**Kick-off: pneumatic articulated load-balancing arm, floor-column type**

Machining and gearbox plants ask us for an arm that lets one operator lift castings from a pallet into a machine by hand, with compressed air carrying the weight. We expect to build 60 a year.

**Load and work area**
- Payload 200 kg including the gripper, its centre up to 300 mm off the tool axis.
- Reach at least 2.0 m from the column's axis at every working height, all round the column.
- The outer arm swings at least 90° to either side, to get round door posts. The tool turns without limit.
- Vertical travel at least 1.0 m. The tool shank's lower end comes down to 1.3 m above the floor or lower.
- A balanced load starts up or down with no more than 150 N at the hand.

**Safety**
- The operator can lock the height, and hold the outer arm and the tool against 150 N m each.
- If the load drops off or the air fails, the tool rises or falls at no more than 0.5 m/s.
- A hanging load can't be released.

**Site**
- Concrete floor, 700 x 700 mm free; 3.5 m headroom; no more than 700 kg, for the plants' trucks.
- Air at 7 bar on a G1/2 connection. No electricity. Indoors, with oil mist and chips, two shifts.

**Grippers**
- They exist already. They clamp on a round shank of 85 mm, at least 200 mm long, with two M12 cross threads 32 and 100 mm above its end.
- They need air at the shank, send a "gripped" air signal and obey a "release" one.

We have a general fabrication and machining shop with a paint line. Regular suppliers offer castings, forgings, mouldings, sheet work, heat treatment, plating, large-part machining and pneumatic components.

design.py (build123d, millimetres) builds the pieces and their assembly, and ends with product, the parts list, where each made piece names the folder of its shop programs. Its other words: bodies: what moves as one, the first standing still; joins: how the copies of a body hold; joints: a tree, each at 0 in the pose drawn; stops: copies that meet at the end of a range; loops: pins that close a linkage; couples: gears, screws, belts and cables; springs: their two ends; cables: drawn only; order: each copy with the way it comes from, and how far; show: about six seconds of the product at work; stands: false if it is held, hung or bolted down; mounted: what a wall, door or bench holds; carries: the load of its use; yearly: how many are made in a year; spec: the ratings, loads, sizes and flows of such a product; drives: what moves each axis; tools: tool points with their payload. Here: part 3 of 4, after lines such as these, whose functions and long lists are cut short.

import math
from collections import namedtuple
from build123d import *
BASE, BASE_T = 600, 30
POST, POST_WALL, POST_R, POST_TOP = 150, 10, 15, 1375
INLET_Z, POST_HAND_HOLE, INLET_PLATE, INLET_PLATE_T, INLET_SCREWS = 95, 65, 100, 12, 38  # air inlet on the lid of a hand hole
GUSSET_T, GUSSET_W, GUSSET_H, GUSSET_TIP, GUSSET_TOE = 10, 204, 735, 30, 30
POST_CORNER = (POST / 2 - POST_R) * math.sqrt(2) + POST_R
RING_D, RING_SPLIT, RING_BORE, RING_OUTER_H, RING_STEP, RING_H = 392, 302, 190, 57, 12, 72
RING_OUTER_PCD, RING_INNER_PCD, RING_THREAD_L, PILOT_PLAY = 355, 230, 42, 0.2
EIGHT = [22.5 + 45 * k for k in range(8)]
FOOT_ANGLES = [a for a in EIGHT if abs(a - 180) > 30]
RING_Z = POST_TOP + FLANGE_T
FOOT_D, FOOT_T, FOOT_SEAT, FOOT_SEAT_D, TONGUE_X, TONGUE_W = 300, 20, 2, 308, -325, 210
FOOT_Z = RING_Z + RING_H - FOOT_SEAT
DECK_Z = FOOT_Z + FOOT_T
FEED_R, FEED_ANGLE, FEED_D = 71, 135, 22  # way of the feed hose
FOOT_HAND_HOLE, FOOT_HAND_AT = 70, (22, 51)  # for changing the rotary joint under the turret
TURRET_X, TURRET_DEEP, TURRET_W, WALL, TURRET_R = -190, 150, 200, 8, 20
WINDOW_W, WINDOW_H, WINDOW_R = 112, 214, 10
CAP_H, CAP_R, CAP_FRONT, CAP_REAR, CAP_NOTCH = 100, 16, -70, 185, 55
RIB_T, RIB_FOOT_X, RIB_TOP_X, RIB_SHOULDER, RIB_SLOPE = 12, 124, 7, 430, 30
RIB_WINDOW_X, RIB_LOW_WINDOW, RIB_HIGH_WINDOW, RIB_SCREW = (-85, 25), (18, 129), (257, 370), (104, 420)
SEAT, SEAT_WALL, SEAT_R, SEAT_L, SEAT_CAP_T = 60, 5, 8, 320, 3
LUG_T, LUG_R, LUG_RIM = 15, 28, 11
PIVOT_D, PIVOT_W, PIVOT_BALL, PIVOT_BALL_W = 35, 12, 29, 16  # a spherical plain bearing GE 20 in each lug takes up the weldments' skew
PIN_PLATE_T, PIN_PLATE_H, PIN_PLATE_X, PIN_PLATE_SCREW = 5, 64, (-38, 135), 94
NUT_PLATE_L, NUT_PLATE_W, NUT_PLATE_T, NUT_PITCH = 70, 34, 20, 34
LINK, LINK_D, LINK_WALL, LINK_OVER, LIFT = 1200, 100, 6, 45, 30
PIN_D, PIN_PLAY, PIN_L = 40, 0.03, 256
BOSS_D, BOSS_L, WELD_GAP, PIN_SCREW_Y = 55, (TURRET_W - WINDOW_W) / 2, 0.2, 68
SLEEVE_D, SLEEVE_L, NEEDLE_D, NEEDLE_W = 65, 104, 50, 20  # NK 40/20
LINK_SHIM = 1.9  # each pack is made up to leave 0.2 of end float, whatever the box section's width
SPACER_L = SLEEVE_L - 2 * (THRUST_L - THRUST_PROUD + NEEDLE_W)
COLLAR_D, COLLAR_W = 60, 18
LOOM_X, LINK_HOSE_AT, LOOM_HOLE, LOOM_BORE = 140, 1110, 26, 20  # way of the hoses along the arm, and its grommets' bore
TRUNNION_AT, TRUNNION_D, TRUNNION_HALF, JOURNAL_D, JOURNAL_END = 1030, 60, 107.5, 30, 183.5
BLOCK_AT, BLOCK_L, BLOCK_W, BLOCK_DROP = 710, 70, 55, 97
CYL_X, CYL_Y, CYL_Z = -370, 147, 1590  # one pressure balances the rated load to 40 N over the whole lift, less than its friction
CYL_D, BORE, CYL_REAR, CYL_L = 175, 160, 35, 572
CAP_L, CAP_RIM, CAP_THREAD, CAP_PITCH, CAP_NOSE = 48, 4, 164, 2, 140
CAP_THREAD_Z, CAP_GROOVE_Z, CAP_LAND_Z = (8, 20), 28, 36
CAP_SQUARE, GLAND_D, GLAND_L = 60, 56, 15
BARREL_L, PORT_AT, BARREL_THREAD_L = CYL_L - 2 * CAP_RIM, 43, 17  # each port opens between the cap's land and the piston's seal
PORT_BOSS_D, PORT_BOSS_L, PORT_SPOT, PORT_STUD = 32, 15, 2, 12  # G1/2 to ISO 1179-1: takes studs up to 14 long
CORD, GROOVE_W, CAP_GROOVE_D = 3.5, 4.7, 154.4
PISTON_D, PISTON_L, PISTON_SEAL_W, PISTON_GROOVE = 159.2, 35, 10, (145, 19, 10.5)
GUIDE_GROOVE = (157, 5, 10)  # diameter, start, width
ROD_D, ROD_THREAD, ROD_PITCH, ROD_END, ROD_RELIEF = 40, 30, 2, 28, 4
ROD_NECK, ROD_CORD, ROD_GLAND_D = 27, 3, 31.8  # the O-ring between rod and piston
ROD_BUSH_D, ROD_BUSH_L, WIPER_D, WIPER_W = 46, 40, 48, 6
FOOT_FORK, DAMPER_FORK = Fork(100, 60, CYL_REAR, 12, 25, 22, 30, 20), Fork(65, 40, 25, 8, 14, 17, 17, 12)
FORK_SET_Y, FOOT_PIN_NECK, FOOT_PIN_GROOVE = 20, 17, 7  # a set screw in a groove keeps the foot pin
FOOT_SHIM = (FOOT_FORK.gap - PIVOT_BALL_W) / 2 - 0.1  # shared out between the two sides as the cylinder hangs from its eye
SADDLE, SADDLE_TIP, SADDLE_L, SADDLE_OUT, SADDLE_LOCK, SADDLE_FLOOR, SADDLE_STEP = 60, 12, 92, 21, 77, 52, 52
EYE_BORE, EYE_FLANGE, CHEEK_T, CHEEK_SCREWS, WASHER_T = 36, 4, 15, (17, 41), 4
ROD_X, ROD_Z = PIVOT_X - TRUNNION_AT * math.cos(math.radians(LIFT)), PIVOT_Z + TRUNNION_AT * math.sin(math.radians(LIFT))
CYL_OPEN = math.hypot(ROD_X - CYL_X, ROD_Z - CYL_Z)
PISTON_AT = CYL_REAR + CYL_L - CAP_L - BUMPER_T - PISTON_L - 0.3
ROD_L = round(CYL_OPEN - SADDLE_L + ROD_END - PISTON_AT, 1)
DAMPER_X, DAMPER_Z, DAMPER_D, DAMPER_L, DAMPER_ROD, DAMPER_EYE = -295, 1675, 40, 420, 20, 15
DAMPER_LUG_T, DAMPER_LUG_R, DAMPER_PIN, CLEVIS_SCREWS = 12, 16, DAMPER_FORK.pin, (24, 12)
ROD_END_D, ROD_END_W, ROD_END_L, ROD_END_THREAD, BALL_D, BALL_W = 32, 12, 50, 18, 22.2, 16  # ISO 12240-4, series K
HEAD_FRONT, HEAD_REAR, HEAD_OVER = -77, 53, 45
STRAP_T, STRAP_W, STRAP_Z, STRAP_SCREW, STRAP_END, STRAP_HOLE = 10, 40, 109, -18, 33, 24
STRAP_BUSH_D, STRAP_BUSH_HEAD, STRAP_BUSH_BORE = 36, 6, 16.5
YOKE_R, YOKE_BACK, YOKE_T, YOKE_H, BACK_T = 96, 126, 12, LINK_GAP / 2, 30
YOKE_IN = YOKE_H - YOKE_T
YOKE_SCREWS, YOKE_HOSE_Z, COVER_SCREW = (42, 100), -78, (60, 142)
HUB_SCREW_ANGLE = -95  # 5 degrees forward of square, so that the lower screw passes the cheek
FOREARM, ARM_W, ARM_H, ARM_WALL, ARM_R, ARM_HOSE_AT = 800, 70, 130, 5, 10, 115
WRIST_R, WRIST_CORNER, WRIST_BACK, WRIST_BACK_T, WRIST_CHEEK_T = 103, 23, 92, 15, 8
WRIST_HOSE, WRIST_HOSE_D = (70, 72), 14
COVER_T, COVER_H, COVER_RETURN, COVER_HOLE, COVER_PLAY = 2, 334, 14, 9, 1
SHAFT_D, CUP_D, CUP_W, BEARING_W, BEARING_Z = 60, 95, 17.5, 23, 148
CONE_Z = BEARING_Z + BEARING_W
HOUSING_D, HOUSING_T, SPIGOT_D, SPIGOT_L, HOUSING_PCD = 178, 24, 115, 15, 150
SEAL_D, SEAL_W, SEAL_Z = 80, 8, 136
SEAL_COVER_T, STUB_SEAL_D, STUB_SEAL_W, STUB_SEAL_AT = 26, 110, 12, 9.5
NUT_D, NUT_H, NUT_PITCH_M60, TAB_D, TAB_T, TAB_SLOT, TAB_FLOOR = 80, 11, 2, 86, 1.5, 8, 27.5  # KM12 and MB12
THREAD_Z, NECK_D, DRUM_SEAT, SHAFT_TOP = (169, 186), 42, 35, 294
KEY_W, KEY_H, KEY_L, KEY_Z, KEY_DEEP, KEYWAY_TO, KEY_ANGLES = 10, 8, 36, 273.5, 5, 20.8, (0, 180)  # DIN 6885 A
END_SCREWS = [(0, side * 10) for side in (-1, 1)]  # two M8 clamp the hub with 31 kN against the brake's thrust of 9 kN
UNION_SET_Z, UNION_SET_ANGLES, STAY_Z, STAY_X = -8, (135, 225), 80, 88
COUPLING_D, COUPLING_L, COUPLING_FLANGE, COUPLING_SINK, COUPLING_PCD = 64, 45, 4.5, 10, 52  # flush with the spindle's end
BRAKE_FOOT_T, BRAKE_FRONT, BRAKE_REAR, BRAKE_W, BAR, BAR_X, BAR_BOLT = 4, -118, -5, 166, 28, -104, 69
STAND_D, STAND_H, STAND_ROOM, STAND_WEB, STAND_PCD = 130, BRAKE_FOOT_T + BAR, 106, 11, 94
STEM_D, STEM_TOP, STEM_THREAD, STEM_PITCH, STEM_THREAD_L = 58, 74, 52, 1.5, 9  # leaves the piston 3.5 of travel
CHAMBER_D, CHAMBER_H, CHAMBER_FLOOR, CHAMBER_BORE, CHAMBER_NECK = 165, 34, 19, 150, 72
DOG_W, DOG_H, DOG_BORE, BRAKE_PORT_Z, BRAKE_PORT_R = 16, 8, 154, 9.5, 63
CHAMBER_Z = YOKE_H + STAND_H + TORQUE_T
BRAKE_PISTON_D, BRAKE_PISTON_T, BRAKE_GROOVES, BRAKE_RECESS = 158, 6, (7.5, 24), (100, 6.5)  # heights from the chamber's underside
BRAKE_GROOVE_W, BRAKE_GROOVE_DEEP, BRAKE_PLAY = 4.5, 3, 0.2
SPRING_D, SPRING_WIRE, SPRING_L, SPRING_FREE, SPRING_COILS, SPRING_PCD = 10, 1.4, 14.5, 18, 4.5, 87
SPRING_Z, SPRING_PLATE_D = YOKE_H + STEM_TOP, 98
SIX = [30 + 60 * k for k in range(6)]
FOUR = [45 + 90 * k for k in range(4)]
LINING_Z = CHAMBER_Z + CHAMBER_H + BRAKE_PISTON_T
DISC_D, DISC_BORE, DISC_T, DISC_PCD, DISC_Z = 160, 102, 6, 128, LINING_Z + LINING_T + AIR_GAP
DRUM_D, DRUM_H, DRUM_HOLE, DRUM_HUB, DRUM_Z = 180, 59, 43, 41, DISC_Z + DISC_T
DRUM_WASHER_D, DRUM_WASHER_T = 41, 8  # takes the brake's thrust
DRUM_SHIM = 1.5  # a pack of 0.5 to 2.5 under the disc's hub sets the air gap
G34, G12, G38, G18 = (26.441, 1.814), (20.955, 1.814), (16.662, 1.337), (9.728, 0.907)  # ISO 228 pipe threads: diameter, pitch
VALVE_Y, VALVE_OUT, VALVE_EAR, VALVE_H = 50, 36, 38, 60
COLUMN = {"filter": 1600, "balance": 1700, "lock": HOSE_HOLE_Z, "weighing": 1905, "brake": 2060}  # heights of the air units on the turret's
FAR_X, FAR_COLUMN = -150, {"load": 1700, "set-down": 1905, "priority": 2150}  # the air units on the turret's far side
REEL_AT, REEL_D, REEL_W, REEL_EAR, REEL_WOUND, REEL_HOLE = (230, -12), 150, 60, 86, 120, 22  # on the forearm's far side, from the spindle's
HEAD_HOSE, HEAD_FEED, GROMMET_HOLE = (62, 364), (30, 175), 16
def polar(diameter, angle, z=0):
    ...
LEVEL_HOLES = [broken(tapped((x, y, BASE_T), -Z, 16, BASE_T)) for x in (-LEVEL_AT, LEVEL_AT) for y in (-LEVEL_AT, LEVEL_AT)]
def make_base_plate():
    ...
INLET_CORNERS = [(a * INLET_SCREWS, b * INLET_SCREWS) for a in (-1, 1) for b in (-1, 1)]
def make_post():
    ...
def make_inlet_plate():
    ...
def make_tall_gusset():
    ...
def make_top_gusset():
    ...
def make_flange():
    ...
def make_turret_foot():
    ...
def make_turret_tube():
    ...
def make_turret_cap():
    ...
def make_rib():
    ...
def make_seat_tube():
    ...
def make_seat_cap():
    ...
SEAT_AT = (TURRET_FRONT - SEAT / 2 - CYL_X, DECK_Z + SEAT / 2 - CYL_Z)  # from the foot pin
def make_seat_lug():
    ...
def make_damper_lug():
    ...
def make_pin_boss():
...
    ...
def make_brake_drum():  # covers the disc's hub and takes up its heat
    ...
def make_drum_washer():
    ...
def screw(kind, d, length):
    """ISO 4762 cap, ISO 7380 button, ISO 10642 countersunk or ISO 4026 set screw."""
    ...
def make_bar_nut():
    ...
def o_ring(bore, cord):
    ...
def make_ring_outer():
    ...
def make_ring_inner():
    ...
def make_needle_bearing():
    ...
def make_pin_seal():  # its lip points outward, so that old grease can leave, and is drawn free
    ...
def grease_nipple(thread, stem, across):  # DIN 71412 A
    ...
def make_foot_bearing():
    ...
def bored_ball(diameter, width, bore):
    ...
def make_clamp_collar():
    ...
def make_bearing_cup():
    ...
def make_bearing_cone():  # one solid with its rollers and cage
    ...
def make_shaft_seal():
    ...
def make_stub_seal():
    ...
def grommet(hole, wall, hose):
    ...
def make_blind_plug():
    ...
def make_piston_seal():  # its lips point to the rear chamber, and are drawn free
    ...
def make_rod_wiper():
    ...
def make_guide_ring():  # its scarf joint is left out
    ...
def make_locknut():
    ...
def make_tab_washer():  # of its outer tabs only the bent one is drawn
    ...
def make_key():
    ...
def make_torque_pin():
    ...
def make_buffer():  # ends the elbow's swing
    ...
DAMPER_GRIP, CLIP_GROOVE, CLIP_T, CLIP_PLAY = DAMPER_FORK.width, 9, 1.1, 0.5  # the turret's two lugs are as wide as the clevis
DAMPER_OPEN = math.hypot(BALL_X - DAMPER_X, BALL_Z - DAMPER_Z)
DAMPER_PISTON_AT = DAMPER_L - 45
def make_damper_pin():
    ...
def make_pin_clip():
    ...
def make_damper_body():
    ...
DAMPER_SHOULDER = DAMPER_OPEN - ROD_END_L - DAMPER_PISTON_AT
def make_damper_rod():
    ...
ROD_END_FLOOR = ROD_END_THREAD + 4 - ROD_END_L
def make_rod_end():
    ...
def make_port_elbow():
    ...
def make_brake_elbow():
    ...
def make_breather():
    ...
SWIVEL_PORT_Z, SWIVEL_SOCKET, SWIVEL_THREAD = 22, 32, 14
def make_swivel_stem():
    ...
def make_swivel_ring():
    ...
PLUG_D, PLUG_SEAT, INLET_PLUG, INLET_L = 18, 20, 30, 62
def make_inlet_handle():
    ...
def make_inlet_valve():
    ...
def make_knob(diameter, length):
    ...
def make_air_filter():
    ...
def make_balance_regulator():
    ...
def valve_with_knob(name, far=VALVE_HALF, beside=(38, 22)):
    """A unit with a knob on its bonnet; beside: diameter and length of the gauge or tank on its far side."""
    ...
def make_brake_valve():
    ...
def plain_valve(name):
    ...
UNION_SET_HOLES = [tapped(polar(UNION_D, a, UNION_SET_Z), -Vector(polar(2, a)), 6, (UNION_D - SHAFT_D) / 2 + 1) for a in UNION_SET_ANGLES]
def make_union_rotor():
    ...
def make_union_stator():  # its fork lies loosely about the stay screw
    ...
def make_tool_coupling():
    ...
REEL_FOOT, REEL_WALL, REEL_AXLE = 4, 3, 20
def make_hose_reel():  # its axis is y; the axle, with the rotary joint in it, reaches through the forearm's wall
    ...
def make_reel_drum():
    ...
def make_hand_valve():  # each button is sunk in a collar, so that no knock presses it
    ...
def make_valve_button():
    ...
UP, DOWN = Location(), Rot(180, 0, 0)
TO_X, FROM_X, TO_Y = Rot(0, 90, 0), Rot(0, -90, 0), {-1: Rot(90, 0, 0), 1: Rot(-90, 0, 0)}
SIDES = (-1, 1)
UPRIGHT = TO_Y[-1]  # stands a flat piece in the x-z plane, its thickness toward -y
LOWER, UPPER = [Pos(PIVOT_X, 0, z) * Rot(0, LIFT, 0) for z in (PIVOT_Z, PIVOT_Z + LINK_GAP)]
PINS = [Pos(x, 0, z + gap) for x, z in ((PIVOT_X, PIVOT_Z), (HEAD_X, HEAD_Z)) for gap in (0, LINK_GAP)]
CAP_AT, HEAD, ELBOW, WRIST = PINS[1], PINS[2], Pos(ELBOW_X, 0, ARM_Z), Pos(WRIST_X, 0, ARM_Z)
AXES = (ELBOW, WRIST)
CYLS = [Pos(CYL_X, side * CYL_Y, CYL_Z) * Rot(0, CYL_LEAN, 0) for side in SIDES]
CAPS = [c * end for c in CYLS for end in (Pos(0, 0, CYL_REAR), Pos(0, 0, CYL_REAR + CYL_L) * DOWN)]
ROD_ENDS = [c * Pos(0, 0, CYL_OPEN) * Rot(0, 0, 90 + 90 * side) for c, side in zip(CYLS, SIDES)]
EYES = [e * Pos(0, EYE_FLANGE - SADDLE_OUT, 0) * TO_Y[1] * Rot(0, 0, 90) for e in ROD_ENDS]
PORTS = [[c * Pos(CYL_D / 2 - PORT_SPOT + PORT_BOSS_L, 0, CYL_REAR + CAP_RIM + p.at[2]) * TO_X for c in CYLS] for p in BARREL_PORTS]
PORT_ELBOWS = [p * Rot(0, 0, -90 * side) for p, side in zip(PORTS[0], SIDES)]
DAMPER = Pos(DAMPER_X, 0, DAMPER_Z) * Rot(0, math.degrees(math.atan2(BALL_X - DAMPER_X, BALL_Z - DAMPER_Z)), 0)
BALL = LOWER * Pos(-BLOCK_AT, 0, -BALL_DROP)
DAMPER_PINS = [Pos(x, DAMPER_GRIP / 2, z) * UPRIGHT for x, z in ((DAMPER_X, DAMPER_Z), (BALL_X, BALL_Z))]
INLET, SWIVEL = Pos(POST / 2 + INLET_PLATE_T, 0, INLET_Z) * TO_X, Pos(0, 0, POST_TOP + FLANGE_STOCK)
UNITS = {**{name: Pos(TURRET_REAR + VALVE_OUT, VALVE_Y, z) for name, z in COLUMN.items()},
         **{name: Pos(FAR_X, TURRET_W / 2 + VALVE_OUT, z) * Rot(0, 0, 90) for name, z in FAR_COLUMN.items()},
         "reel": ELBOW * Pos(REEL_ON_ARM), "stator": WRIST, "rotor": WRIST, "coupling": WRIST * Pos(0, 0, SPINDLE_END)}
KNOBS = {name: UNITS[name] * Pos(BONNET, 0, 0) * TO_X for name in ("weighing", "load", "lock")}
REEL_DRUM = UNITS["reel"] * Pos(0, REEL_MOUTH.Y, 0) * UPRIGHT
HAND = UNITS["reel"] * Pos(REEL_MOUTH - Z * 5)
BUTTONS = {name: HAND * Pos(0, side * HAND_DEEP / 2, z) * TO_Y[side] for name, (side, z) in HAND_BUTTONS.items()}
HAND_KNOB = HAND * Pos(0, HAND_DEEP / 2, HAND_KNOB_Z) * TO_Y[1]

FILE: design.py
BRAKE_ELBOWS = [a * Pos(0, CHAMBER_D / 2 - CHAMBER_SPOT, CHAMBER_Z + BRAKE_PORT_Z) * TO_Y[1] for a in AXES]
STRAPS = [(side, z) for side in SIDES for z in (YOKE_H - STRAP_Z, YOKE_H + STRAP_Z)]

if __name__ == "__main__":
    tall_gusset, top_gusset, seat_lug, damper_lug, pin_boss = make_tall_gusset(), make_top_gusset(), make_seat_lug(), make_damper_lug(), make_pin_boss()
    pin_plate, nut_plate, sleeve, spacer, thrust_ring = make_pin_plate(), make_nut_plate(), make_link_sleeve(), make_bearing_spacer(), make_thrust_ring()
    needle, link_pin, collar, pin_seal, seat_cap = make_needle_bearing(), make_link_pin(), make_clamp_collar(), make_pin_seal(), make_seat_cap()
    link_shim, foot_shim, drum_shim = flat_ring(50, PIN_D + 0.1, LINK_SHIM), flat_ring(28, 20.1, FOOT_SHIM), flat_ring(45, DRUM_SEAT + 0.1, DRUM_SHIM)
    foot_bearing, foot_ball = make_foot_bearing(), bored_ball(PIVOT_BALL, PIVOT_BALL_W, FOOT_FORK.pin)
    pin_nipple, eye_nipple = grease_nipple(G38[0], 8, 19), grease_nipple(6, 5.5, 7)
    damper_pin, pin_clip, valve_button = make_damper_pin(), make_pin_clip(), make_valve_button()
    barrel, rear_cap, front_cap, piston, rod, rod_bush = make_barrel(), make_rear_cap(), make_front_cap(), make_piston(), make_piston_rod(), make_rod_bush()
    bumper, wiper, guide_ring, fork, foot_pin = make_bumper(), make_rod_wiper(), make_guide_ring(), make_foot_fork(), make_foot_pin()
    saddle, eye, eye_bush, rod_cheek, trunnion_washer = make_rod_saddle(), make_rod_eye(), make_eye_bush(), make_rod_cheek(), make_trunnion_washer()
    port_elbow, breather, brake_elbow, buffer = make_port_elbow(), make_breather(), make_brake_elbow(), make_buffer()
    setting_knob, loom_grommet = make_knob(34, 24), grommet(LOOM_HOLE, WALL, LOOM_BORE)
    strap, strap_bush, yoke_plate, yoke_cheek, wrist_plate, wrist_cheek = make_strap(), make_strap_bush(), make_yoke_plate(), make_yoke_cheek(), make_wrist_plate(), make_wrist_cheek()
    housing, seal_cover, cup, cone, shaft_seal, stub_seal = make_bearing_housing(), make_seal_cover(), make_bearing_cup(), make_bearing_cone(), make_shaft_seal(), make_stub_seal()
    locknut, tab_washer, key, bar_nut = make_locknut(), make_tab_washer(), make_key(), make_bar_nut()
    port_boss, lower_housing, torque_pin = make_port_boss(), make_lower_housing(), make_torque_pin()
    brake_foot, bar, torque_plate, stand, chamber, brake_piston = make_brake_foot(), make_brake_bar(), make_torque_plate(), make_brake_stand(), make_brake_chamber(), make_brake_piston()
    spring_plate, spring, lining, disc, drum, drum_washer = make_spring_plate(), make_return_spring(), make_lining(), make_brake_disc(), make_brake_drum(), make_drum_washer()
    cap_ring, piston_seal, rod_ring = o_ring(154, CORD), make_piston_seal(), o_ring(ROD_NECK, ROD_CORD)
    neck_ring, brake_ring = o_ring(CHAMBER_NECK - 2 * BRAKE_GROOVE_DEEP, CORD), o_ring(CHAMBER_BORE - 2 * BRAKE_GROOVE_DEEP, CORD)
    m16x50, m16x40, m16x35 = [screw("cap", 16, length) for length in (50, 40, 35)]
    m20x55, m10x50, m10x30 = [screw("cap", d, length) for d, length in ((20, 55), (10, 50), (10, 30))]
    m8x50, m8x30, m8x25, m8x16 = [screw("cap", 8, length) for length in (50, 30, 25, 16)]
    m6x25, m6x20, m5x12, m5x10 = [screw("cap", d, length) for d, length in ((6, 25), (6, 20), (5, 12), (5, 10))]
    button_m10x20, button_m8x10 = screw("button", 10, 20), screw("button", 8, 10)
    sunk_m8x25, sunk_m6x16 = screw("sunk", 8, 25), screw("sunk", 6, 16)
    set_m16x20, set_m6x12, set_m6x8 = [screw("set", d, length) for d, length in ((16, 20), (6, 12), (6, 8))]
    assembly = Compound(children=[
        UP * make_base_plate(),  # Base plate-1
        Pos(0, 0, BASE_T) * make_post(),  # Post-1
        *[Rot(0, 0, a) * Pos(POST_CORNER, GUSSET_T / 2, BASE_T) * UPRIGHT * tall_gusset for a in FOUR],  # Tall gusset

        *[Rot(0, 0, a) * Pos(POST_CORNER, GUSSET_T / 2, POST_TOP) * UPRIGHT * top_gusset for a in FOUR],  # Top gusset
        Pos(0, 0, POST_TOP) * make_flange(),  # Flange-1
        *[Pos(*h.at[:2], 20) * set_m16x20 for h in LEVEL_HOLES],  # Levelling screw
        INLET * Pos(0, 0, -INLET_PLATE_T) * make_inlet_plate(),  # Inlet plate-1
        *[INLET * Pos(p) * m6x20 for p in INLET_CORNERS],  # Inlet screw
        INLET * make_inlet_valve(),  # Inlet valve-1
        INLET * Pos(0, 0, INLET_PLUG) * make_inlet_handle(),  # Inlet handle-1
        SWIVEL * make_swivel_stem(),  # Swivel stem-1
        SWIVEL * Rot(0, 0, FEED_ANGLE) * make_swivel_ring(),  # Swivel ring-1
        Pos(0, 0, RING_Z) * make_ring_outer(),  # Slewing ring outer-1
        Pos(0, 0, RING_Z) * make_ring_inner(),  # Slewing ring inner-1
        *[Pos(polar(RING_OUTER_PCD, a, POST_TOP)) * DOWN * m20x55 for a in EIGHT],  # Flange screw
        *[Pos(polar(RING_INNER_PCD, a, DECK_Z)) * m20x55 for a in FOOT_ANGLES],  # Foot screw
        Pos(0, 0, FOOT_Z) * make_turret_foot(),  # Turret foot-1
        Pos(TURRET_X, 0, DECK_Z) * make_turret_tube(),  # Turret tube-1
        CAP_AT * make_turret_cap(),  # Turret cap-1
        Pos(0, RIB_T / 2, DECK_Z) * UPRIGHT * make_rib(),  # Rib-1
        Pos(RIB_SCREW[0], -RIB_T / 2, DECK_Z + RIB_SCREW[1]) * TO_Y[-1] * screw("cap", 10, 12),  # Rib screw-1
        Pos(CYL_X + SEAT_AT[0], SEAT_L / 2, CYL_Z + SEAT_AT[1]) * UPRIGHT * make_seat_tube(),  # Seat tube-1
        *[Pos(CYL_X, side * CYL_Y + LUG_T / 2, CYL_Z) * UPRIGHT * seat_lug for side in SIDES],  # Seat lug
        *[Pos(CYL_X + SEAT_AT[0], side * SEAT_L / 2, CYL_Z + SEAT_AT[1]) * TO_Y[side] * seat_cap for side in SIDES],  # Seat cap
        *[c * UPRIGHT * foot_bearing for c in CYLS],  # Foot bearing
        *[c * UPRIGHT * foot_ball for c in CYLS],  # Foot bearing ball
        *[c * TO_Y[side] * Pos(0, 0, PIVOT_BALL_W / 2) * foot_shim for c in CYLS for side in SIDES],  # Foot shim
        *[Pos(DAMPER_X, side * (DAMPER_GRIP - DAMPER_LUG_T) / 2 + DAMPER_LUG_T / 2, DAMPER_Z) * UPRIGHT * damper_lug for side in SIDES],  # Damper lug
        *[p * TO_Y[side] * Pos(0, 0, WINDOW_W / 2) * pin_boss for p in PINS for side in SIDES],  # Pin boss
        *[CAP_AT * TO_Y[side] * Pos(0, 0, TURRET_W / 2) * pin_plate for side in SIDES],  # Pin plate
        *[CAP_AT * TO_Y[side] * Pos(PIN_PLATE_SCREW, 0, TURRET_W / 2 - WALL - NUT_PLATE_T) * nut_plate for side in SIDES],  # Nut plate
        *[CAP_AT * TO_Y[side] * Pos(PIN_PLATE_SCREW + k * NUT_PITCH / 2, 0, TURRET_W / 2 + PIN_PLATE_T) * m16x35 for side in SIDES for k in SIDES],  # Pin plate screw
        UNITS["filter"] * make_air_filter(),  # Air filter-1
        UNITS["balance"] * make_balance_regulator(),  # Balance regulator-1
        UNITS["lock"] * valve_with_knob("lock"),  # Lock valve-1
        KNOBS["lock"] * setting_knob,  # Lowering knob-1
        UNITS["weighing"] * valve_with_knob("weighing", far=70, beside=(42, 80)),  # Weighing valve-1
        KNOBS["weighing"] * setting_knob,  # Regulator knob-1
        UNITS["brake"] * make_brake_valve(),  # Brake valve-1
        UNITS["load"] * valve_with_knob("load"),  # Load regulator-1
        KNOBS["load"] * setting_knob,  # Load knob-1
        UNITS["set-down"] * plain_valve("set-down"),  # Set-down valve-1
        UNITS["priority"] * plain_valve("priority"),  # Priority valve-1
        *[UNITS[name] * Pos(4 - VALVE_OUT, 0, side * VALVE_EAR) * TO_X * m5x12 for name in (*COLUMN, *FAR_COLUMN) for side in SIDES],  # Valve screw
        Pos(polar(2 * FEED_R, FEED_ANGLE, DECK_Z)) * DOWN * grommet(FEED_D, FOOT_T, 14),  # Foot grommet-1
        HEAD * Pos(HEAD_FRONT, *HEAD_HOSE) * TO_X * grommet(GROMMET_HOLE, WALL, 6),  # Wall grommet-1
        CAP_AT * Pos(LOOM_X, VALVE_Y, -CAP_H / 2) * loom_grommet,  # Loom grommet-1
        UPPER * Pos(-LINK_HOSE_AT, LINK_D / 2, 0) * TO_Y[-1] * loom_grommet,  # Loom grommet-2
        HEAD * Pos(HEAD_REAR, *HEAD_FEED) * FROM_X * loom_grommet,  # Loom grommet-3
        HEAD * Pos(HEAD_FRONT, 0, YOKE_H + YOKE_HOSE_Z) * TO_X * loom_grommet,  # Loom grommet-4
        WRIST * Pos(*WRIST_HOSE, YOKE_H) * DOWN * grommet(WRIST_HOSE_D, YOKE_T, 6),  # Wrist grommet-1
        Pos(*FOOT_HAND_AT, DECK_Z) * DOWN * make_blind_plug(),  # Blind plug-1
        ELBOW * Pos(ARM_HOLES[0].at) * grommet(LOOM_HOLE, ARM_WALL, LOOM_BORE),  # Arm grommet-1
        LOWER * make_lower_link(),  # Lower link-1
        UPPER * make_upper_link(),  # Upper link-1
        LOWER * Pos(-TRUNNION_AT, 0, 0) * UPRIGHT * make_trunnion(),  # Trunnion-1
        LOWER * Pos(-BLOCK_AT, 0, 0) * make_damper_block(),  # Damper block-1
        BALL * make_damper_clevis(),  # Damper clevis-1
        *[BALL * Pos(*p, DAMPER_FORK.rise - DAMPER_FORK.base) * DOWN * m8x25 for p in CLEVIS_CORNERS],  # Clevis screw
        *[p * UPRIGHT * Pos(0, 0, -SLEEVE_L / 2) * sleeve for p in PINS],  # Link sleeve
        *[p * UPRIGHT * Pos(0, 0, -SPACER_L / 2) * spacer for p in PINS],  # Bearing spacer
        *[p * TO_Y[side] * Pos(0, 0, SPACER_L / 2) * needle for p in PINS for side in SIDES],  # Needle bearing
        *[p * TO_Y[side] * Pos(0, 0, SPACER_L / 2 + NEEDLE_W) * thrust_ring for p in PINS for side in SIDES],  # Thrust ring
        *[p * TO_Y[side] * Pos(0, 0, SPACER_L / 2 + NEEDLE_W) * pin_seal for p in PINS for side in SIDES],  # Pin seal
        *[p * TO_Y[side] * Pos(0, 0, WINDOW_W / 2 - LINK_SHIM) * link_shim for p in PINS for side in SIDES],  # Link shim
        *[p * TO_Y[1] * link_pin for p in PINS],  # Link pin
        *[p * TO_Y[1] * Pos(0, 0, PIN_L / 2) * pin_nipple for p in PINS],  # Pin nipple
        *[p * Pos((PIN_D - PIN_PLAY) / 2 + 8, side * PIN_SCREW_Y, 0) * TO_X * set_m6x8 for p in PINS for side in SIDES],  # Link pin screw
        *[p * Pos(0, side * (TURRET_W / 2 + PIN_PLATE_T * (p is CAP_AT) + COLLAR_W / 2) + COLLAR_W / 2, 0) * UPRIGHT * collar for p in PINS for side in SIDES],  # Clamp collar
        *[c * Pos(0, 0, CYL_REAR + CAP_RIM) * barrel for c in CYLS],  # Barrel
        *[p * Pos(0, 0, -PORT_BOSS_L) * port_boss for pair in zip(*PORTS) for p in pair],  # Port boss
        *[c * rear_cap for c in CAPS[0::2]],  # Rear cap
        *[c * front_cap for c in CAPS[1::2]],  # Front cap
        *[c * Pos(0, 0, CAP_GROOVE_Z + GROOVE_W / 2) * cap_ring for c in CAPS],  # Cap O-ring
        *[c * Pos(0, 0, CAP_L) * bumper for c in CAPS],  # Bumper
        *[c * Pos(0, 0, CAP_L - ROD_BUSH_L) * rod_bush for c in CAPS[1::2]],  # Rod bush
        *[c * Pos(0, 0, WIPER_W - GLAND_L) * DOWN * wiper for c in CAPS[1::2]],  # Rod wiper
        *[c * fork for c in CYLS],  # Foot fork
        *[c * Pos(*h.at[:2], CYL_REAR - FOOT_FORK.base) * DOWN * m10x30 for c in CYLS for h in FORK_HOLES],  # Fork screw
        *[c * UPRIGHT * foot_pin for c in CYLS],  # Foot pin
        *[c * Pos(-FOOT_PIN_NECK / 2 - 12, -FORK_SET_Y, 0) * FROM_X * set_m6x12 for c in CYLS],  # Foot pin screw
        *[p * port_elbow for p in PORT_ELBOWS],  # Port elbow
        *[p * breather for p in PORTS[1]],  # Breather
        *[c * Pos(0, 0, CYL_OPEN - SADDLE_L + ROD_END - ROD_L) * piston for c in CYLS],  # Piston
        *[c * Pos(0, 0, CYL_OPEN - SADDLE_L + ROD_END - ROD_L) * rod for c in CYLS],  # Piston rod
        *[c * Pos(0, 0, PISTON_AT + sum(PISTON_GROOVE[1:]) - PISTON_SEAL_W) * piston_seal for c in CYLS],  # Piston seal
        *[c * Pos(0, 0, PISTON_AT + GUIDE_GROOVE[1] + 0.15) * guide_ring for c in CYLS],  # Guide ring
        *[c * Pos(0, 0, CYL_OPEN - SADDLE_L + ROD_END - ROD_L + PISTON_L - ROD_RELIEF / 2) * rod_ring for c in CYLS],  # Rod O-ring
        *[e * saddle for e in ROD_ENDS],  # Rod saddle
        *[e * eye for e in EYES],  # Rod eye
        *[e * eye_bush for e in EYES],  # Eye bush
        *[e * Pos(NIPPLE_SPOT - SADDLE / 2, 0, EYE_GREASE_Z) * FROM_X * eye_nipple for e in EYES],  # Eye nipple
        *[e * Pos(0, 0, -SADDLE_FLOOR) * DOWN * m8x30 for e in ROD_ENDS],  # Eye screw
        *[e * Pos(0, -SADDLE_OUT, 0) * UPRIGHT * rod_cheek for e in ROD_ENDS],  # Rod cheek
        *[e * Pos(0, -SADDLE_OUT, 0) * UPRIGHT * Pos(h.at) * sunk_m8x25 for e in ROD_ENDS for h in CHEEK_HOLES],  # Cheek screw
        *[c * Pos(-ROD_THREAD / 2 - 16, 0, CYL_OPEN - SADDLE_LOCK) * FROM_X * m8x16 for c in CYLS],  # Rod lock screw
        *[Pos(ROD_X, 0, ROD_Z) * TO_Y[side] * Pos(0, 0, JOURNAL_END) * trunnion_washer for side in SIDES],  # Trunnion washer
        *[Pos(ROD_X, 0, ROD_Z) * TO_Y[side] * Pos(0, 0, JOURNAL_END + WASHER_T) * button_m10x20 for side in SIDES],  # Trunnion screw
        DAMPER * make_damper_body(),  # Damper body-1
        DAMPER * Pos(0, 0, DAMPER_PISTON_AT) * make_damper_rod(),  # Damper rod-1
        *[p * damper_pin for p in DAMPER_PINS],  # Damper pin
        *[p * Pos(0, 0, DAMPER_GRIP + CLIP_PLAY) * pin_clip for p in DAMPER_PINS],  # Pin clip
        DAMPER * Pos(0, 0, DAMPER_OPEN) * make_rod_end(),  # Rod end-1
        BALL * UPRIGHT * bored_ball(BALL_D, BALL_W, DAMPER_PIN),  # Rod end ball-1
        HEAD * make_head_tube(),  # Head tube-1
        *[HEAD * Pos(0, 0, z) * TO_Y[side] * Pos(0, 0, TURRET_W / 2) * strap for side, z in STRAPS],  # Strap
        *[HEAD * Pos(0, 0, z) * TO_Y[side] * Pos(STRAP_SCREW, 0, TURRET_W / 2 - WALL - NUT_PLATE_T) * nut_plate for side, z in STRAPS],  # Nut plate
        *[HEAD * Pos(0, 0, z) * TO_Y[side] * Pos(STRAP_SCREW + k * NUT_PITCH / 2, 0, TURRET_W / 2 + STRAP_T) * m16x40 for side, z in STRAPS for k in SIDES],  # Strap screw
        *[HEAD * Pos(0, 0, z) * TO_Y[side] * Pos(STRAP_FRONT, 0, YOKE_R) * strap_bush for side, z in STRAPS],  # Strap bush
        *[HEAD * Pos(0, 0, z) * TO_Y[side] * Pos(STRAP_FRONT, 0, YOKE_R + STRAP_BUSH_L + STRAP_BUSH_HEAD) * m16x50 for side, z in STRAPS],  # Bush screw
        ELBOW * make_yoke_back(),  # Yoke back-1
        *[ELBOW * Pos(0, 0, z) * yoke_plate for z in (-YOKE_H, YOKE_IN)],  # Yoke plate
        *[ELBOW * TO_Y[side] * Pos(0, 0, BACK_HALF) * yoke_cheek for side in SIDES],  # Yoke cheek
        *[ELBOW * Pos(YOKE_BACK + WALL, y * YOKE_SCREWS[0], z * YOKE_SCREWS[1]) * TO_X * m16x35 for y in SIDES for z in SIDES],  # Yoke screw
        ELBOW * Pos(BACK_FACE, 0, 0) * FROM_X * screw("cap", 8, 40),  # Yoke centre screw-1
        *[ELBOW * seat * buffer for seat in BUFFER_SEATS],  # Buffer
        ELBOW * Rot(0, 0, HUB_SCREW_ANGLE) * make_hub(),  # Hub-1
        ELBOW * make_forearm_tube(),  # Forearm tube-1
        ELBOW * make_elbow_shaft(),  # Elbow shaft-1
        *[ELBOW * Rot(0, 0, HUB_SCREW_ANGLE) * Pos(h.at) * TO_X * m20x55 for h in HUB_HOLES],  # Hub screw
        WRIST * Location(Plane.YZ.offset(WRIST_BACK)) * make_wrist_back(),  # Wrist back-1
        *[WRIST * Pos(0, 0, z) * wrist_plate for z in (-YOKE_H, YOKE_IN)],  # Wrist plate
        *[WRIST * TO_Y[side] * Pos(0, 0, WRIST_R - WRIST_CHEEK_T) * wrist_cheek for side in SIDES],  # Wrist cheek
        UNITS["reel"] * make_hose_reel(),  # Hose reel-1
        REEL_DRUM * make_reel_drum(),  # Reel drum-1
        *[UNITS["reel"] * Pos(side * REEL_EAR, REEL_FOOT, 0) * TO_Y[1] * m5x10 for side in SIDES],  # Reel screw
        HAND * make_hand_valve(),  # Hand valve-1
        *[p * valve_button for p in BUTTONS.values()],  # Valve button
        HAND_KNOB * make_knob(32, 20),  # Valve knob-1
        WRIST * make_wrist_cover(),  # Wrist cover-1
        *[WRIST * TO_Y[side] * Pos(*h.at[:2], WRIST_R + COVER_T) * button_m8x10 for side in SIDES for h in COVER_HOLES],  # Cover screw
        WRIST * make_spindle(),  # Spindle-1
        UNITS["stator"] * make_union_stator(),  # Union stator-1
        UNITS["rotor"] * make_union_rotor(),  # Union rotor-1
        *[WRIST * Rot(0, 0, a) * Pos(SHAFT_SLIDE / 2 + 12, 0, UNION_SET_Z) * TO_X * set_m6x12 for a in UNION_SET_ANGLES],  # Union screw
        WRIST * Pos(WRIST_BACK + WRIST_BACK_T, 0, STAY_Z) * TO_X * m8x30,  # Stay screw-1
        UNITS["coupling"] * make_tool_coupling(),  # Tool coupling-1
        *[WRIST * Pos(h.at) * DOWN * Pos(0, 0, COUPLING_FLANGE) * m5x12 for h in COUPLING_HOLES],  # Coupling screw
        *[a * Pos(0, 0, HOUSING_Z) * housing for a in AXES],  # Bearing housing
        *[a * DOWN * Pos(0, 0, HOUSING_Z) * lower_housing for a in AXES],  # Lower housing
        *[a * way * Pos(0, 0, SEAL_Z) * shaft_seal for a in AXES for way in (DOWN, UP)],  # Shaft seal
        *[a * way * Pos(0, 0, BEARING_Z) * cup for a in AXES for way in (DOWN, UP)],  # Bearing cup
        *[a * way * Pos(0, 0, BEARING_Z) * cone for a in AXES for way in (DOWN, UP)],  # Bearing cone
        *[a * DOWN * Pos(0, 0, YOKE_H) * seal_cover for a in AXES],  # Seal cover
        *[a * DOWN * Pos(0, 0, YOKE_H + STUB_SEAL_AT + STUB_SEAL_W) * DOWN * stub_seal for a in AXES],  # Stub seal
        *[a * Pos(polar(HOUSING_PCD, t, -HOUSING_Z)) * m10x50 for a in AXES for t in EIGHT],  # Seal cover screw
        *[a * Pos(polar(HOUSING_PCD, t, YOKE_H + BRAKE_FOOT_T * (t in FOOT_SCREW_ANGLES))) * m10x30 for a in AXES for t in EIGHT],  # Housing screw
        *[a * Pos(0, 0, CONE_Z) * tab_washer for a in AXES],  # Tab washer
        *[a * Pos(0, 0, CONE_Z + TAB_T) * locknut for a in AXES],  # Locknut
        *[a * Pos(0, 0, YOKE_H) * brake_foot for a in AXES],  # Brake foot
        *[a * Pos(BAR_X, 0, YOKE_H + BRAKE_FOOT_T) * bar for a in AXES],  # Brake bar
        *[a * Pos(BAR_X, side * BAR_BOLT, CHAMBER_Z) * m8x50 for a in AXES for side in SIDES],  # Bar screw
        *[a * Pos(BAR_X, side * BAR_BOLT, YOKE_H) * DOWN * bar_nut for a in AXES for side in SIDES],  # Bar nut
        *[a * Pos(0, 0, YOKE_H) * stand for a in AXES],  # Brake stand
        *[a * Pos(0, 0, YOKE_H + STAND_H) * torque_plate for a in AXES],  # Torque plate
        *[a * Pos(0, 0, CHAMBER_Z) * chamber for a in AXES],  # Brake chamber
        *[a * Pos(h.at) * Pos(0, 0, CHAMBER_Z - h.depth) * torque_pin for a in AXES for h in TORQUE_PIN_SEATS],  # Torque pin
        *[a * Pos(polar(STAND_PCD, t, YOKE_H + STAND_H - STAND_WEB)) * DOWN * m6x25 for a in AXES for t in FOUR],  # Chamber screw
        *[p * brake_elbow for p in BRAKE_ELBOWS],  # Brake elbow
        *[a * Pos(0, 0, CHAMBER_Z) * brake_piston for a in AXES],  # Brake piston
        *[a * Pos(0, 0, CHAMBER_Z + BRAKE_GROOVES[0] + BRAKE_GROOVE_W / 2) * neck_ring for a in AXES],  # Neck O-ring
        *[a * Pos(0, 0, CHAMBER_Z + BRAKE_GROOVES[1] + BRAKE_GROOVE_W / 2) * brake_ring for a in AXES],  # Brake O-ring
        *[a * Pos(0, 0, LINING_Z) * lining for a in AXES],  # Lining
        *[a * Pos(polar(SPRING_PCD, t, SPRING_Z - SPRING_L)) * spring for a in AXES for t in EIGHT],  # Return spring
        *[a * Pos(0, 0, SPRING_Z) * spring_plate for a in AXES],  # Spring plate
        *[a * Pos(0, 0, NECK_TOP) * drum_shim for a in AXES],  # Drum shim
        *[a * Rot(0, 0, t) * Pos(DRUM_SEAT / 2 - KEY_DEEP, 0, KEY_Z) * TO_X * key for a in AXES for t in KEY_ANGLES],  # Key
        *[a * Pos(0, 0, DISC_Z) * disc for a in AXES],  # Brake disc
        *[a * Pos(polar(DISC_PCD, t, DISC_Z + DISC_SINK)) * DOWN * sunk_m6x16 for a in AXES for t in SIX],  # Disc screw
        *[a * Pos(0, 0, DRUM_Z) * drum for a in AXES],  # Brake drum
        *[a * Pos(0, 0, DRUM_Z + DRUM_HUB) * drum_washer for a in AXES],  # Drum washer
        *[a * Pos(*p, DRUM_Z + DRUM_HUB + DRUM_WASHER_T) * m8x25 for a in AXES for p in END_SCREWS],  # Drum screw
    ])


# ======== The product
ORANGE, BLACK, WHITE, ZINC, ALU, BRONZE = "#ff9100 paint", "blackened steel", "#f4f4f0 paint", "zinc steel", "aluminium", "bronze"
S235, S355, C45, CRMO, AL = "mild steel S235", "structural steel S355", "steel C45", "alloy steel 42CrMo4", "aluminium 6061-T6"
CASE_STEEL = "case-hardening steel 16MnCr5"
PAYLOAD, SUPPLY_BAR, BALANCE_BAR = 200, 7, 3  # the rated load floats at 2.8 bar; the load regulator's range ends at 3, about 115 % of that load
EMPTY_TURNS, LOAD_TURNS = [-2000, 880], [-2880, 0]  # eight turns of each knob: 0 to 2 bar, drawn at 1.4; 0 to 3 bar, drawn at 3
THRUST = round(BALANCE_BAR / 10 * math.pi / 4 * BORE ** 2, -2)


def c(piece, *numbers):
    """The names of copies."""
    return [f"{piece}-{n}" for n in numbers or (1,)]


def run(piece, count, lot=1):
    """The names of the lot-th run of so many copies."""
    return c(piece, *range(count * (lot - 1) + 1, count * lot + 1))


def each(pieces, *numbers):
    return [name for piece in pieces.split(", ") for name in c(piece, *numbers)]


def thread(male, d, pitch, start, end):
    along = lambda p: list(p) if isinstance(p, tuple) else [0, 0, p]
    return {"male": male, "d": d, "pitch": pitch, "from": along(start), "to": along(end)}


def made(material, finish, pieces, **more):
    return {name: {"folder": name.lower().replace(" ", "_"), "material": material, "finish": finish, **more} for name in pieces.split(", ")}


def bought(what, finish, pieces, **more):
    return {name: {"bought": what, "finish": finish, **more} for name in pieces.split(", ")}


def at(place, x=0, y=0, z=0):
    return list((place * Pos(x, y, z)).position)


def way(place, x=0, y=0, z=0):
    return list(((place * Pos(x, y, z)).position - place.position).normalized())


def put(copies, direction=None, travel=0, **more):
    return {"put": copies, **({"from": list(direction), "travel": travel} if direction else {}), **more}


def group(name, *steps):
    return {"group": name, "steps": list(steps)}


def hinge(name, on, moves, place, axis, **more):
    return {"name": name, "type": "hinge", "on": on, "moves": moves, "at": at(place), "axis": list(axis), **more}


def slide(name, on, moves, point, axis, travel, **more):
    return {"name": name, "type": "slide", "on": on, "moves": moves, "at": point, "axis": list(axis), "range": travel, **more}

def course(*points, beside=Vector()):
    """The way of a hose through points (body, place, point, direction); beside is its place in a loom, and turns with the loom."""
    through = []
    for body, place, point, direction in points:
        along = Vector(way(place, *direction))
        last = Vector(through[-1][2]) if through else along
        if last.cross(along).length > 1e-6:
            beside = beside.rotate(Axis((0, 0, 0), last.cross(along)), last.get_angle(along))
        through.append([body, list(Vector(at(place, *point)) + beside), list(along)])
    return through


def backward(through):
    return [[body, point, [-v for v in along]] for body, point, along in through[::-1]]


def hose(d, through):
    """Polyurethane hose."""
    return {"d": d, "finish": "#e8e8e4 plastic", "through": through}


CAP_MALE = thread(True, CAP_THREAD, CAP_PITCH, *CAP_THREAD_Z)
SHAFT_MALE = thread(True, SHAFT_D, NUT_PITCH_M60, *THREAD_Z)
SLEWING_RING, TAPER_BEARING = "sealed four-point ball slewing ring 392 x 190 x 72, no teeth", "tapered roller bearing 32012, 60 x 95 x 23"
SWIVEL_UNIT, INLET_UNIT = "rotary air joint G3/4 with two 12 mm push-in sockets, 10 bar", "venting ball valve G1/2 with 12 mm push-in socket, 10 bar"
DAMPER_UNIT, ROD_END_UNIT = "hydraulic damper, 0.11 m/s at most either way, 340 stroke, rod 20, 16 kN", "maintenance-free rod end bearing M12, 24 kN static"
FOOT_UNIT = "maintenance-free spherical plain bearing GE 20 UK, 20 x 35 x 16"
LOCK_UNIT = "full-bore air lock-up valve, shuts when its pilot falls under 4.5 bar, with gauge and lowering valve on its outlet side, 10 bar"
WEIGHING_UNIT = ("automatic balance valve block: throttled fill and dump valves, load selector, sampling valve with 1.5 s timer, 0.1 l pilot tank, "
                 "AND and OR elements, least pressure 0 to 2 bar by knob")
LOAD_UNIT = "relieving air regulator 0 to 3 bar with locking knob, 10 mm push-in, with gauge, 10 bar"
REEL_UNIT = "spring hose reel with ratchet brake and five-way rotary joint, 1.2 m of 5 x 4 mm control hose, 10 bar"
HAND_UNIT = "air pendant with three hold-to-run 3/2 push buttons and a 3/2 rotary valve with detents, 10 bar"
UNION_UNIT = "through-bore rotary air joint for a 60 shaft, one 8 mm and two 2.5 mm passages, 10 and 4 mm push-in sockets, 10 bar"
RUBBER = {"material": "rubber NBR"}
pieces = {
    **made(S235, ORANGE, "Base plate"),
    **made(S355, ORANGE, "Post, Tall gusset, Top gusset, Flange, Turret foot, Turret tube, Turret cap, Rib, Seat tube, Seat cap, Seat lug, Damper lug, Pin boss, Pin plate, Lower link, Upper link, Link sleeve, Damper block"),
    **made(S355, ORANGE, "Inlet plate, Rod eye, Head tube, Strap, Strap bush, Yoke back, Yoke plate, Yoke cheek, Hub, Forearm tube, Wrist back, Wrist plate, Wrist cheek"),
    **made("steel DC01", ORANGE, "Wrist cover"),
    **made(CRMO, ORANGE, "Trunnion"),
    **made(CASE_STEEL, "steel", "Link pin", threads=[thread(False, *G38, PIN_L / 2, PIN_L / 2 - PIN_GREASE_WAY.thread_depth)]),
    **made(CASE_STEEL, "steel", "Foot pin"),
    **made(CRMO, "steel", "Elbow shaft", threads=[SHAFT_MALE]),
    **made(CRMO, "nickel", "Spindle", threads=[SHAFT_MALE]),
    **made(S355, ZINC, "Nut plate, Trunnion washer"),
    **made(C45, ZINC, "Damper clevis"),
    **made(S355, "steel", "Bearing spacer"),
    **made("phosphor bronze", BRONZE, "Thrust ring, Rod bush, Eye bush"),
    **made(AL, ALU, "Barrel", threads=[thread(False, CAP_THREAD, CAP_PITCH, 0, BARREL_THREAD_L),
                                       thread(False, CAP_THREAD, CAP_PITCH, BARREL_L, BARREL_L - BARREL_THREAD_L)]),
    **made(AL, ALU, "Port boss", threads=[thread(False, *G12, PORT_BOSS_L, 0)]),
    **made(AL, ALU, "Rear cap, Front cap", threads=[CAP_MALE]),
    **made(AL, ALU, "Piston", threads=[thread(False, ROD_THREAD, ROD_PITCH, 0, PISTON_THREAD_L)]),
    **made(C45, "chrome", "Piston rod", threads=[thread(True, ROD_THREAD, ROD_PITCH, 1, PISTON_THREAD_L),
                                                 thread(True, ROD_THREAD, ROD_PITCH, ROD_L, ROD_L - ROD_END + ROD_RELIEF)]),
    **made("rubber NBR", "black rubber", "Bumper"),
    **made(C45, BLACK, "Rod saddle", threads=[thread(False, ROD_THREAD, ROD_PITCH, -SADDLE_L, SADDLE_ROD_HOLE.thread_depth - SADDLE_L)]),
    **made(C45, BLACK, "Foot fork, Bearing housing, Lower housing, Seal cover"),
    **made(S355, BLACK, "Rod cheek, Brake foot, Brake bar, Torque plate, Drum washer"),
    **made(AL, "black anodised aluminium", "Brake stand", threads=[thread(True, STEM_THREAD, STEM_PITCH, STEM_TOP + 3, STEM_TOP + STEM_THREAD_L)]),
    **made(AL, WHITE, "Brake chamber, Brake drum"),
    **made(AL, ALU, "Brake piston"),
    **made(AL, ALU, "Spring plate", threads=[thread(False, STEM_THREAD, STEM_PITCH, 0, STEM_THREAD_L)]),
    **made("spring steel", "steel", "Return spring"),
    **made("phenolic laminate", "#8a8478 plastic", "Lining"),
    **made(C45, BLACK, "Brake disc"),
    **bought(SLEWING_RING, "#e4e6f0 paint", "Slewing ring outer", material="steel", grams=20000,
             threads=[thread(False, 20, 2.5, polar(RING_OUTER_PCD, a), polar(RING_OUTER_PCD, a, RING_THREAD_L)) for a in EIGHT]),
    **bought(SLEWING_RING, "#e4e6f0 paint", "Slewing ring inner", material="steel", grams=18000,
             threads=[thread(False, 20, 2.5, polar(RING_INNER_PCD, a, RING_H), polar(RING_INNER_PCD, a, RING_STEP)) for a in FOOT_ANGLES]),
    **bought("needle roller bearing NK 40/20", "steel", "Needle bearing", material="steel", grams=83),
    **bought("sealing ring G 40 x 47 x 4 NBR", "black rubber", "Pin seal", grams=3, **RUBBER),
    **bought("pack of shim rings DIN 988, 40 x 50", "steel", "Link shim", material="steel", grams=10),
    **bought("pack of shim rings DIN 988, 20 x 28", "steel", "Foot shim", material="steel", grams=7),
    **bought("pack of shim rings DIN 988, 35 x 45", "steel", "Drum shim", material="steel", grams=7),
    **bought("grease nipple DIN 71412 A, G3/8", ZINC, "Pin nipple", material="steel", grams=20, threads=[thread(True, *G38, 0, -8)]),
    **bought("grease nipple DIN 71412 A, M6", ZINC, "Eye nipple", material="steel", grams=3, threads=[thread(True, 6, 1, 0, -5.5)]),
    **bought(FOOT_UNIT, "steel", "Foot bearing", material="steel", grams=35),
    **bought(FOOT_UNIT, "chrome", "Foot bearing ball", material="steel", grams=30),
    **bought(TAPER_BEARING, "steel", "Bearing cup", material="steel", grams=190),
    **bought(TAPER_BEARING, "steel", "Bearing cone", material="steel", grams=400),
    **bought("one-piece clamp collar 40 x 60 x 18 with its screw", ORANGE, "Clamp collar", material="steel", grams=215),
    **bought("locknut KM12, M60 x 2", "steel", "Locknut", material="steel", grams=170, threads=[thread(False, SHAFT_D, NUT_PITCH_M60, 0, NUT_H)]),
    **bought("tab washer MB12", "steel", "Tab washer", material="steel", grams=25),
    **bought("parallel key DIN 6885 A 10 x 8 x 36", "steel", "Key", material="steel", grams=21),
    **bought("radial shaft seal 60 x 80 x 8 NBR", "black rubber", "Shaft seal", grams=30, **RUBBER),
    **bought("radial shaft seal 85 x 110 x 12 NBR", "black rubber", "Stub seal", grams=75, **RUBBER),
    **bought("open grommet for a 22 hole in 20 plate", "black rubber", "Foot grommet", grams=7, **RUBBER),
    **bought("open grommet for a 16 hole in 8 plate", "black rubber", "Wall grommet", grams=2, **RUBBER),
    **bought("open grommet for a 26 hole in 8 plate", "black rubber", "Loom grommet", grams=4, **RUBBER),
    **bought("open grommet for a 14 hole in 12 plate", "black rubber", "Wrist grommet", grams=2, **RUBBER),
    **bought("closed grommet for a 70 hole in 20 plate", "#ff9100 plastic", "Blind plug", grams=45, **RUBBER),
    **bought("open grommet for a 26 hole in 5 plate", "black rubber", "Arm grommet", grams=3, **RUBBER),
    **bought("low-friction pneumatic piston lip seal 160 x 145 x 10 NBR", "black rubber", "Piston seal", grams=32, **RUBBER),
    **bought("rod wiper 40 x 48 x 6 NBR", "#c8c8c4 plastic", "Rod wiper", grams=6, **RUBBER),
    **bought("split PTFE guide band 160 x 157 x 9.7", "#6b5a48 plastic", "Guide ring", material="PTFE", grams=18, flexible=True),
    **bought("polyurethane buffer 35 x 50, 90 Shore A, with M10 stud", "black rubber", "Buffer", material="polyurethane rubber", grams=80,
             threads=[thread(True, 10, 1.5, 0, -12)]),
    **bought(DAMPER_UNIT, ZINC, "Damper body", material="steel", grams=1600),
    **bought(DAMPER_UNIT, "chrome", "Damper rod", material="steel", grams=1100,
             threads=[thread(True, 12, 1.75, DAMPER_SHOULDER, DAMPER_SHOULDER + ROD_END_THREAD)]),
    **bought(ROD_END_UNIT, ZINC, "Rod end", material="steel", grams=90, threads=[thread(False, 12, 1.75, -ROD_END_L, ROD_END_FLOOR)]),
    **bought(ROD_END_UNIT, ZINC, "Rod end ball", material="steel", grams=25),
    **bought("hardened clevis pin 12 for a grip of 40, with head and groove", ZINC, "Damper pin", material="steel", grams=50),
    **bought(INLET_UNIT, "nickel", "Inlet valve", material="brass", grams=230,
             threads=[thread(True, *G12, 0, -INLET_PLATE_T), thread(False, *G12, INLET_L, INLET_L - 14)]),
    **bought(INLET_UNIT, "red plastic", "Inlet handle", material="brass", grams=50),
    **bought(SWIVEL_UNIT, "nickel", "Swivel stem", material="brass", grams=180, threads=[thread(True, *G34, 0, -SWIVEL_THREAD)]),
    **bought(SWIVEL_UNIT, "nickel", "Swivel ring", material="brass", grams=110),
    **bought("air filter 5 micron, 12 mm push-in with two 10 and one 6 mm branches, 10 bar", "light grey paint", "Air filter", material="aluminium", grams=320),
    **bought("relieving pilot-operated precision regulator 1:1, 1500 l/min both ways, 10 bar", "light grey paint", "Balance regulator",
             material="aluminium", grams=450),
    **bought(LOCK_UNIT, "light grey paint", "Lock valve", material="aluminium", grams=450),
    **bought(LOCK_UNIT, "red plastic", "Lowering knob", material="acetal (POM)", grams=30),
    **bought(WEIGHING_UNIT, "light grey paint", "Weighing valve", material="aluminium", grams=700),
    **bought(WEIGHING_UNIT, "black plastic", "Regulator knob", material="acetal (POM)", grams=30),
    **bought("air-piloted 3/2 valve, open without pilot, fed through a non-return valve and a 0.35 l reservoir with drain, 10 bar", "light grey paint",
             "Brake valve", material="aluminium", grams=600),
    **bought(LOAD_UNIT, "light grey paint", "Load regulator", material="aluminium", grams=380),
    **bought(LOAD_UNIT, "black plastic", "Load knob", material="acetal (POM)", grams=30),
    **bought("3/2 differential pressure valve, passes while its sensing port is less than 0.15 bar over its reference, 4 mm push-in, 10 bar",
             "light grey paint", "Set-down valve", material="aluminium", grams=300),
    **bought("pressure sequence valve with non-return valve, shuts under 5.5 bar at its inlet, 1200 l/min, 10 mm push-in, 10 bar", "light grey paint",
             "Priority valve", material="aluminium", grams=320),
    **bought(UNION_UNIT, "black anodised aluminium", "Union stator", material="aluminium", grams=1250),
    **bought(UNION_UNIT, ALU, "Union rotor", material="aluminium", grams=1050,
             threads=[thread(False, 6, 1, h.at, polar(SHAFT_D, a, UNION_SET_Z)) for h, a in zip(UNION_SET_HOLES, UNION_SET_ANGLES)]),
    **bought("self-sealing three-way air coupling, one DN 7.2 and two DN 2.5, flanged, 10 and 4 mm push-in sockets, 10 bar", "nickel", "Tool coupling",
             material="aluminium", grams=170),
    **bought(REEL_UNIT, "black plastic", "Hose reel", material="aluminium", grams=700),
    **bought(REEL_UNIT, "black plastic", "Reel drum", material="acetal (POM)", grams=650),
    **bought(HAND_UNIT, "light grey paint", "Hand valve", material="aluminium", grams=400),
    **bought(HAND_UNIT, "black plastic", "Valve button", material="acetal (POM)", grams=6),
    **bought(HAND_UNIT, "red plastic", "Valve knob", material="acetal (POM)", grams=25),
    **bought("push-in elbow G1/2 for 16 mm hose with hose-burst valve", "nickel", "Port elbow", material="brass", grams=110,
             threads=[thread(True, *G12, 0, -PORT_STUD)]),
    **bought("angled breather filter G1/2", "nickel", "Breather", material="brass", grams=100, threads=[thread(True, *G12, 0, -PORT_STUD)]),
    **bought("push-in elbow G1/8 for 4 mm hose", "nickel", "Brake elbow", material="brass", grams=18, threads=[thread(True, *G18, 0, -6)]),
    **bought("ORING 154x3.5", "black rubber", "Cap O-ring", **RUBBER),
    **bought("ORING 27x3", "black rubber", "Rod O-ring", **RUBBER),
    **bought("ORING 66x3.5", "black rubber", "Neck O-ring", **RUBBER),
    **bought("ORING 144x3.5", "black rubber", "Brake O-ring", **RUBBER),
    **bought("DIN6799 9", "steel", "Pin clip"),
    **bought("ISO2338 12x28", "steel", "Torque pin"),
    # All screws but the levelling screws, both ends of the piston rods and the spring plates go in with medium-strength thread locker.
    **bought("ISO4762 M20x55", "steel", "Flange screw, Foot screw"),
    **bought("ISO4762 M20x55", ZINC, "Hub screw"),
    **bought("ISO4762 M16x50", ZINC, "Bush screw"),
    **bought("ISO4762 M16x40", ZINC, "Strap screw"),
    **bought("ISO4762 M16x35", ZINC, "Pin plate screw, Yoke screw"),
    **bought("ISO4762 M10x50", "steel", "Seal cover screw"),
    **bought("ISO4762 M10x30", "steel", "Fork screw, Housing screw"),
    **bought("ISO4762 M10x12", "steel", "Rib screw"),
    **bought("ISO4762 M8x50", "steel", "Bar screw"),
    **bought("ISO4762 M8x40", "steel", "Yoke centre screw"),
    **bought("ISO4762 M8x30", "steel", "Eye screw, Stay screw"),
    **bought("ISO4762 M8x25", ZINC, "Clevis screw"),
    **bought("ISO4762 M8x16", ZINC, "Rod lock screw"),
    **bought("ISO4762 M6x25", "steel", "Chamber screw"),
    **bought("ISO4762 M6x20", ZINC, "Inlet screw"),
    **bought("ISO4762 M5x12", ZINC, "Valve screw, Coupling screw"),
    **bought("ISO4762 M5x10", ZINC, "Reel screw"),
    **bought("ISO7380 M10x20", ZINC, "Trunnion screw"),
    **bought("ISO4762 M8x25", BLACK, "Drum screw"),  # class 10.9, tightened to 25 N m
    **bought("ISO7380 M8x10", "steel", "Cover screw"),
    **bought("ISO7040 M8", ZINC, "Bar nut"),
    **bought("ISO10642 M8x25", BLACK, "Cheek screw"),
    **bought("ISO10642 M6x16", "steel", "Disc screw"),
    **bought("ISO4026 M16x20", "steel", "Levelling screw"),
    **bought("ISO4026 M6x8", "steel", "Link pin screw"),
    **bought("ISO4026 M6x12", "steel", "Foot pin screw, Union screw"),
}


def link_ends(*pins):
    return [name for n in pins for name in each("Link sleeve, Bearing spacer", n) + each("Needle bearing, Thrust ring, Pin seal", 2 * n - 1, 2 * n)]


def pin_seats(*pins):
    return [name for n in pins for name in each("Link pin, Pin nipple", n)
            + each("Pin boss, Link shim, Clamp collar, Link pin screw", 2 * n - 1, 2 * n)]


def axis_fixed(n):
    return (each("Bearing housing, Lower housing, Seal cover, Stub seal, Brake foot, Brake bar, Brake stand, Torque plate, Brake chamber", n)
            + each("Brake elbow, Spring plate", n)
            + [name for piece, count in (("Shaft seal", 2), ("Bearing cup", 2), ("Seal cover screw", 8), ("Housing screw", 8), ("Bar screw", 2),
                                         ("Bar nut", 2), ("Chamber screw", 4), ("Torque pin", 4), ("Return spring", 8)) for name in run(piece, count, n)])


def axis_turning(n):
    return (each("Tab washer, Locknut, Drum shim, Brake disc, Brake drum, Drum washer", n) + each("Bearing cone, Key, Drum screw", 2 * n - 1, 2 * n)
            + run("Disc screw", 6, n))


HOUSINGS = [name for n in (1, 2) for name in each("Lower housing, Bearing housing", n)]
TWINS, BRAKES = ((1, "near"), (2, "far")), ((1, "elbow", "head", ELBOW), (2, "spindle", "forearm", WRIST))
bodies = {
    "pedestal": each("Base plate, Post, Flange"),
    "turret": (each("Slewing ring inner, Swivel ring, Turret foot, Turret tube, Turret cap, Rib, Rib screw, Seat tube, Air filter, Balance regulator")
               + each("Lock valve, Weighing valve, Brake valve, Load regulator, Damper pin, Pin clip, Foot grommet, Loom grommet, Blind plug")
               + each("Seat lug, Seat cap, Foot bearing, Damper lug, Pin plate, Nut plate", 1, 2) + run("Foot screw", 6) + run("Pin plate screw", 4)
               + each("Set-down valve, Priority valve") + run("Valve screw", 16) + pin_seats(1, 2)),
    "lower link": (each("Lower link, Trunnion, Damper block, Damper clevis, Rod end ball") + run("Clevis screw", 4) + each("Damper pin, Pin clip", 2)
                   + each("Trunnion washer, Trunnion screw", 1, 2) + link_ends(1, 3)),
    "upper link": c("Upper link") + c("Loom grommet", 2) + link_ends(2, 4),
    "head": (each("Head tube, Yoke back, Yoke centre screw") + each("Yoke plate, Yoke cheek, Buffer", 1, 2)
             + each("Strap, Strap bush, Bush screw, Yoke screw", 1, 2, 3, 4)
             + c("Nut plate", 3, 4, 5, 6) + run("Strap screw", 8) + c("Wall grommet") + c("Loom grommet", 3, 4) + pin_seats(3, 4) + axis_fixed(1)),
    "forearm": (each("Hub, Forearm tube, Arm grommet, Elbow shaft, Wrist back, Wrist cover, Wrist grommet, Union stator, Stay screw, Hose reel")
                + each("Hub screw, Wrist plate, Wrist cheek, Reel screw", 1, 2)
                + run("Cover screw", 4) + axis_turning(1) + axis_fixed(2)),
    "spindle": each("Spindle, Union rotor, Tool coupling") + each("Union screw, Coupling screw", 1, 2) + axis_turning(2),
    **{f"{side} cylinder": (each("Barrel, Rear cap, Front cap, Rod bush, Rod wiper, Foot fork, Foot pin, Foot pin screw, Port elbow, Breather", n)
                            + c("Foot bearing ball", n) + each("Port boss, Cap O-ring, Bumper, Foot shim", 2 * n - 1, 2 * n) + run("Fork screw", 4, n))
       for n, side in TWINS},
    **{f"{side} rod": each("Piston, Piston rod, Piston seal, Rod O-ring, Guide ring, Rod saddle, Rod eye, Eye bush, Eye nipple, Eye screw", n)
       + each("Rod cheek, Rod lock screw", n) + run("Cheek screw", 2, n) for n, side in TWINS},
    "damper": c("Damper body"),
    "damper rod": each("Damper rod, Rod end"),
    **{f"{axis} brake piston": each("Brake piston, Neck O-ring, Brake O-ring, Lining", n) for n, axis, _, _ in BRAKES},
    "inlet handle": c("Inlet handle"),
    "regulator knob": c("Regulator knob"),
    "load knob": c("Load knob"),
    "lowering knob": c("Lowering knob"),
    "reel drum": c("Reel drum"),
    "pendant": c("Hand valve"),
    **{f"{name} button": c("Valve button", n) for n, name in enumerate(BUTTONS, 1)},
    "lock knob": c("Valve knob"),
}


def joined(kind, firsts, seconds):
    return [[a, b, kind] for a in firsts for b in seconds]


def paired(kind, firsts, seconds):
    """Joins equal runs of the first copies to each of the second."""
    return [[a, seconds[k * len(seconds) // len(firsts)], kind] for k, a in enumerate(firsts)]
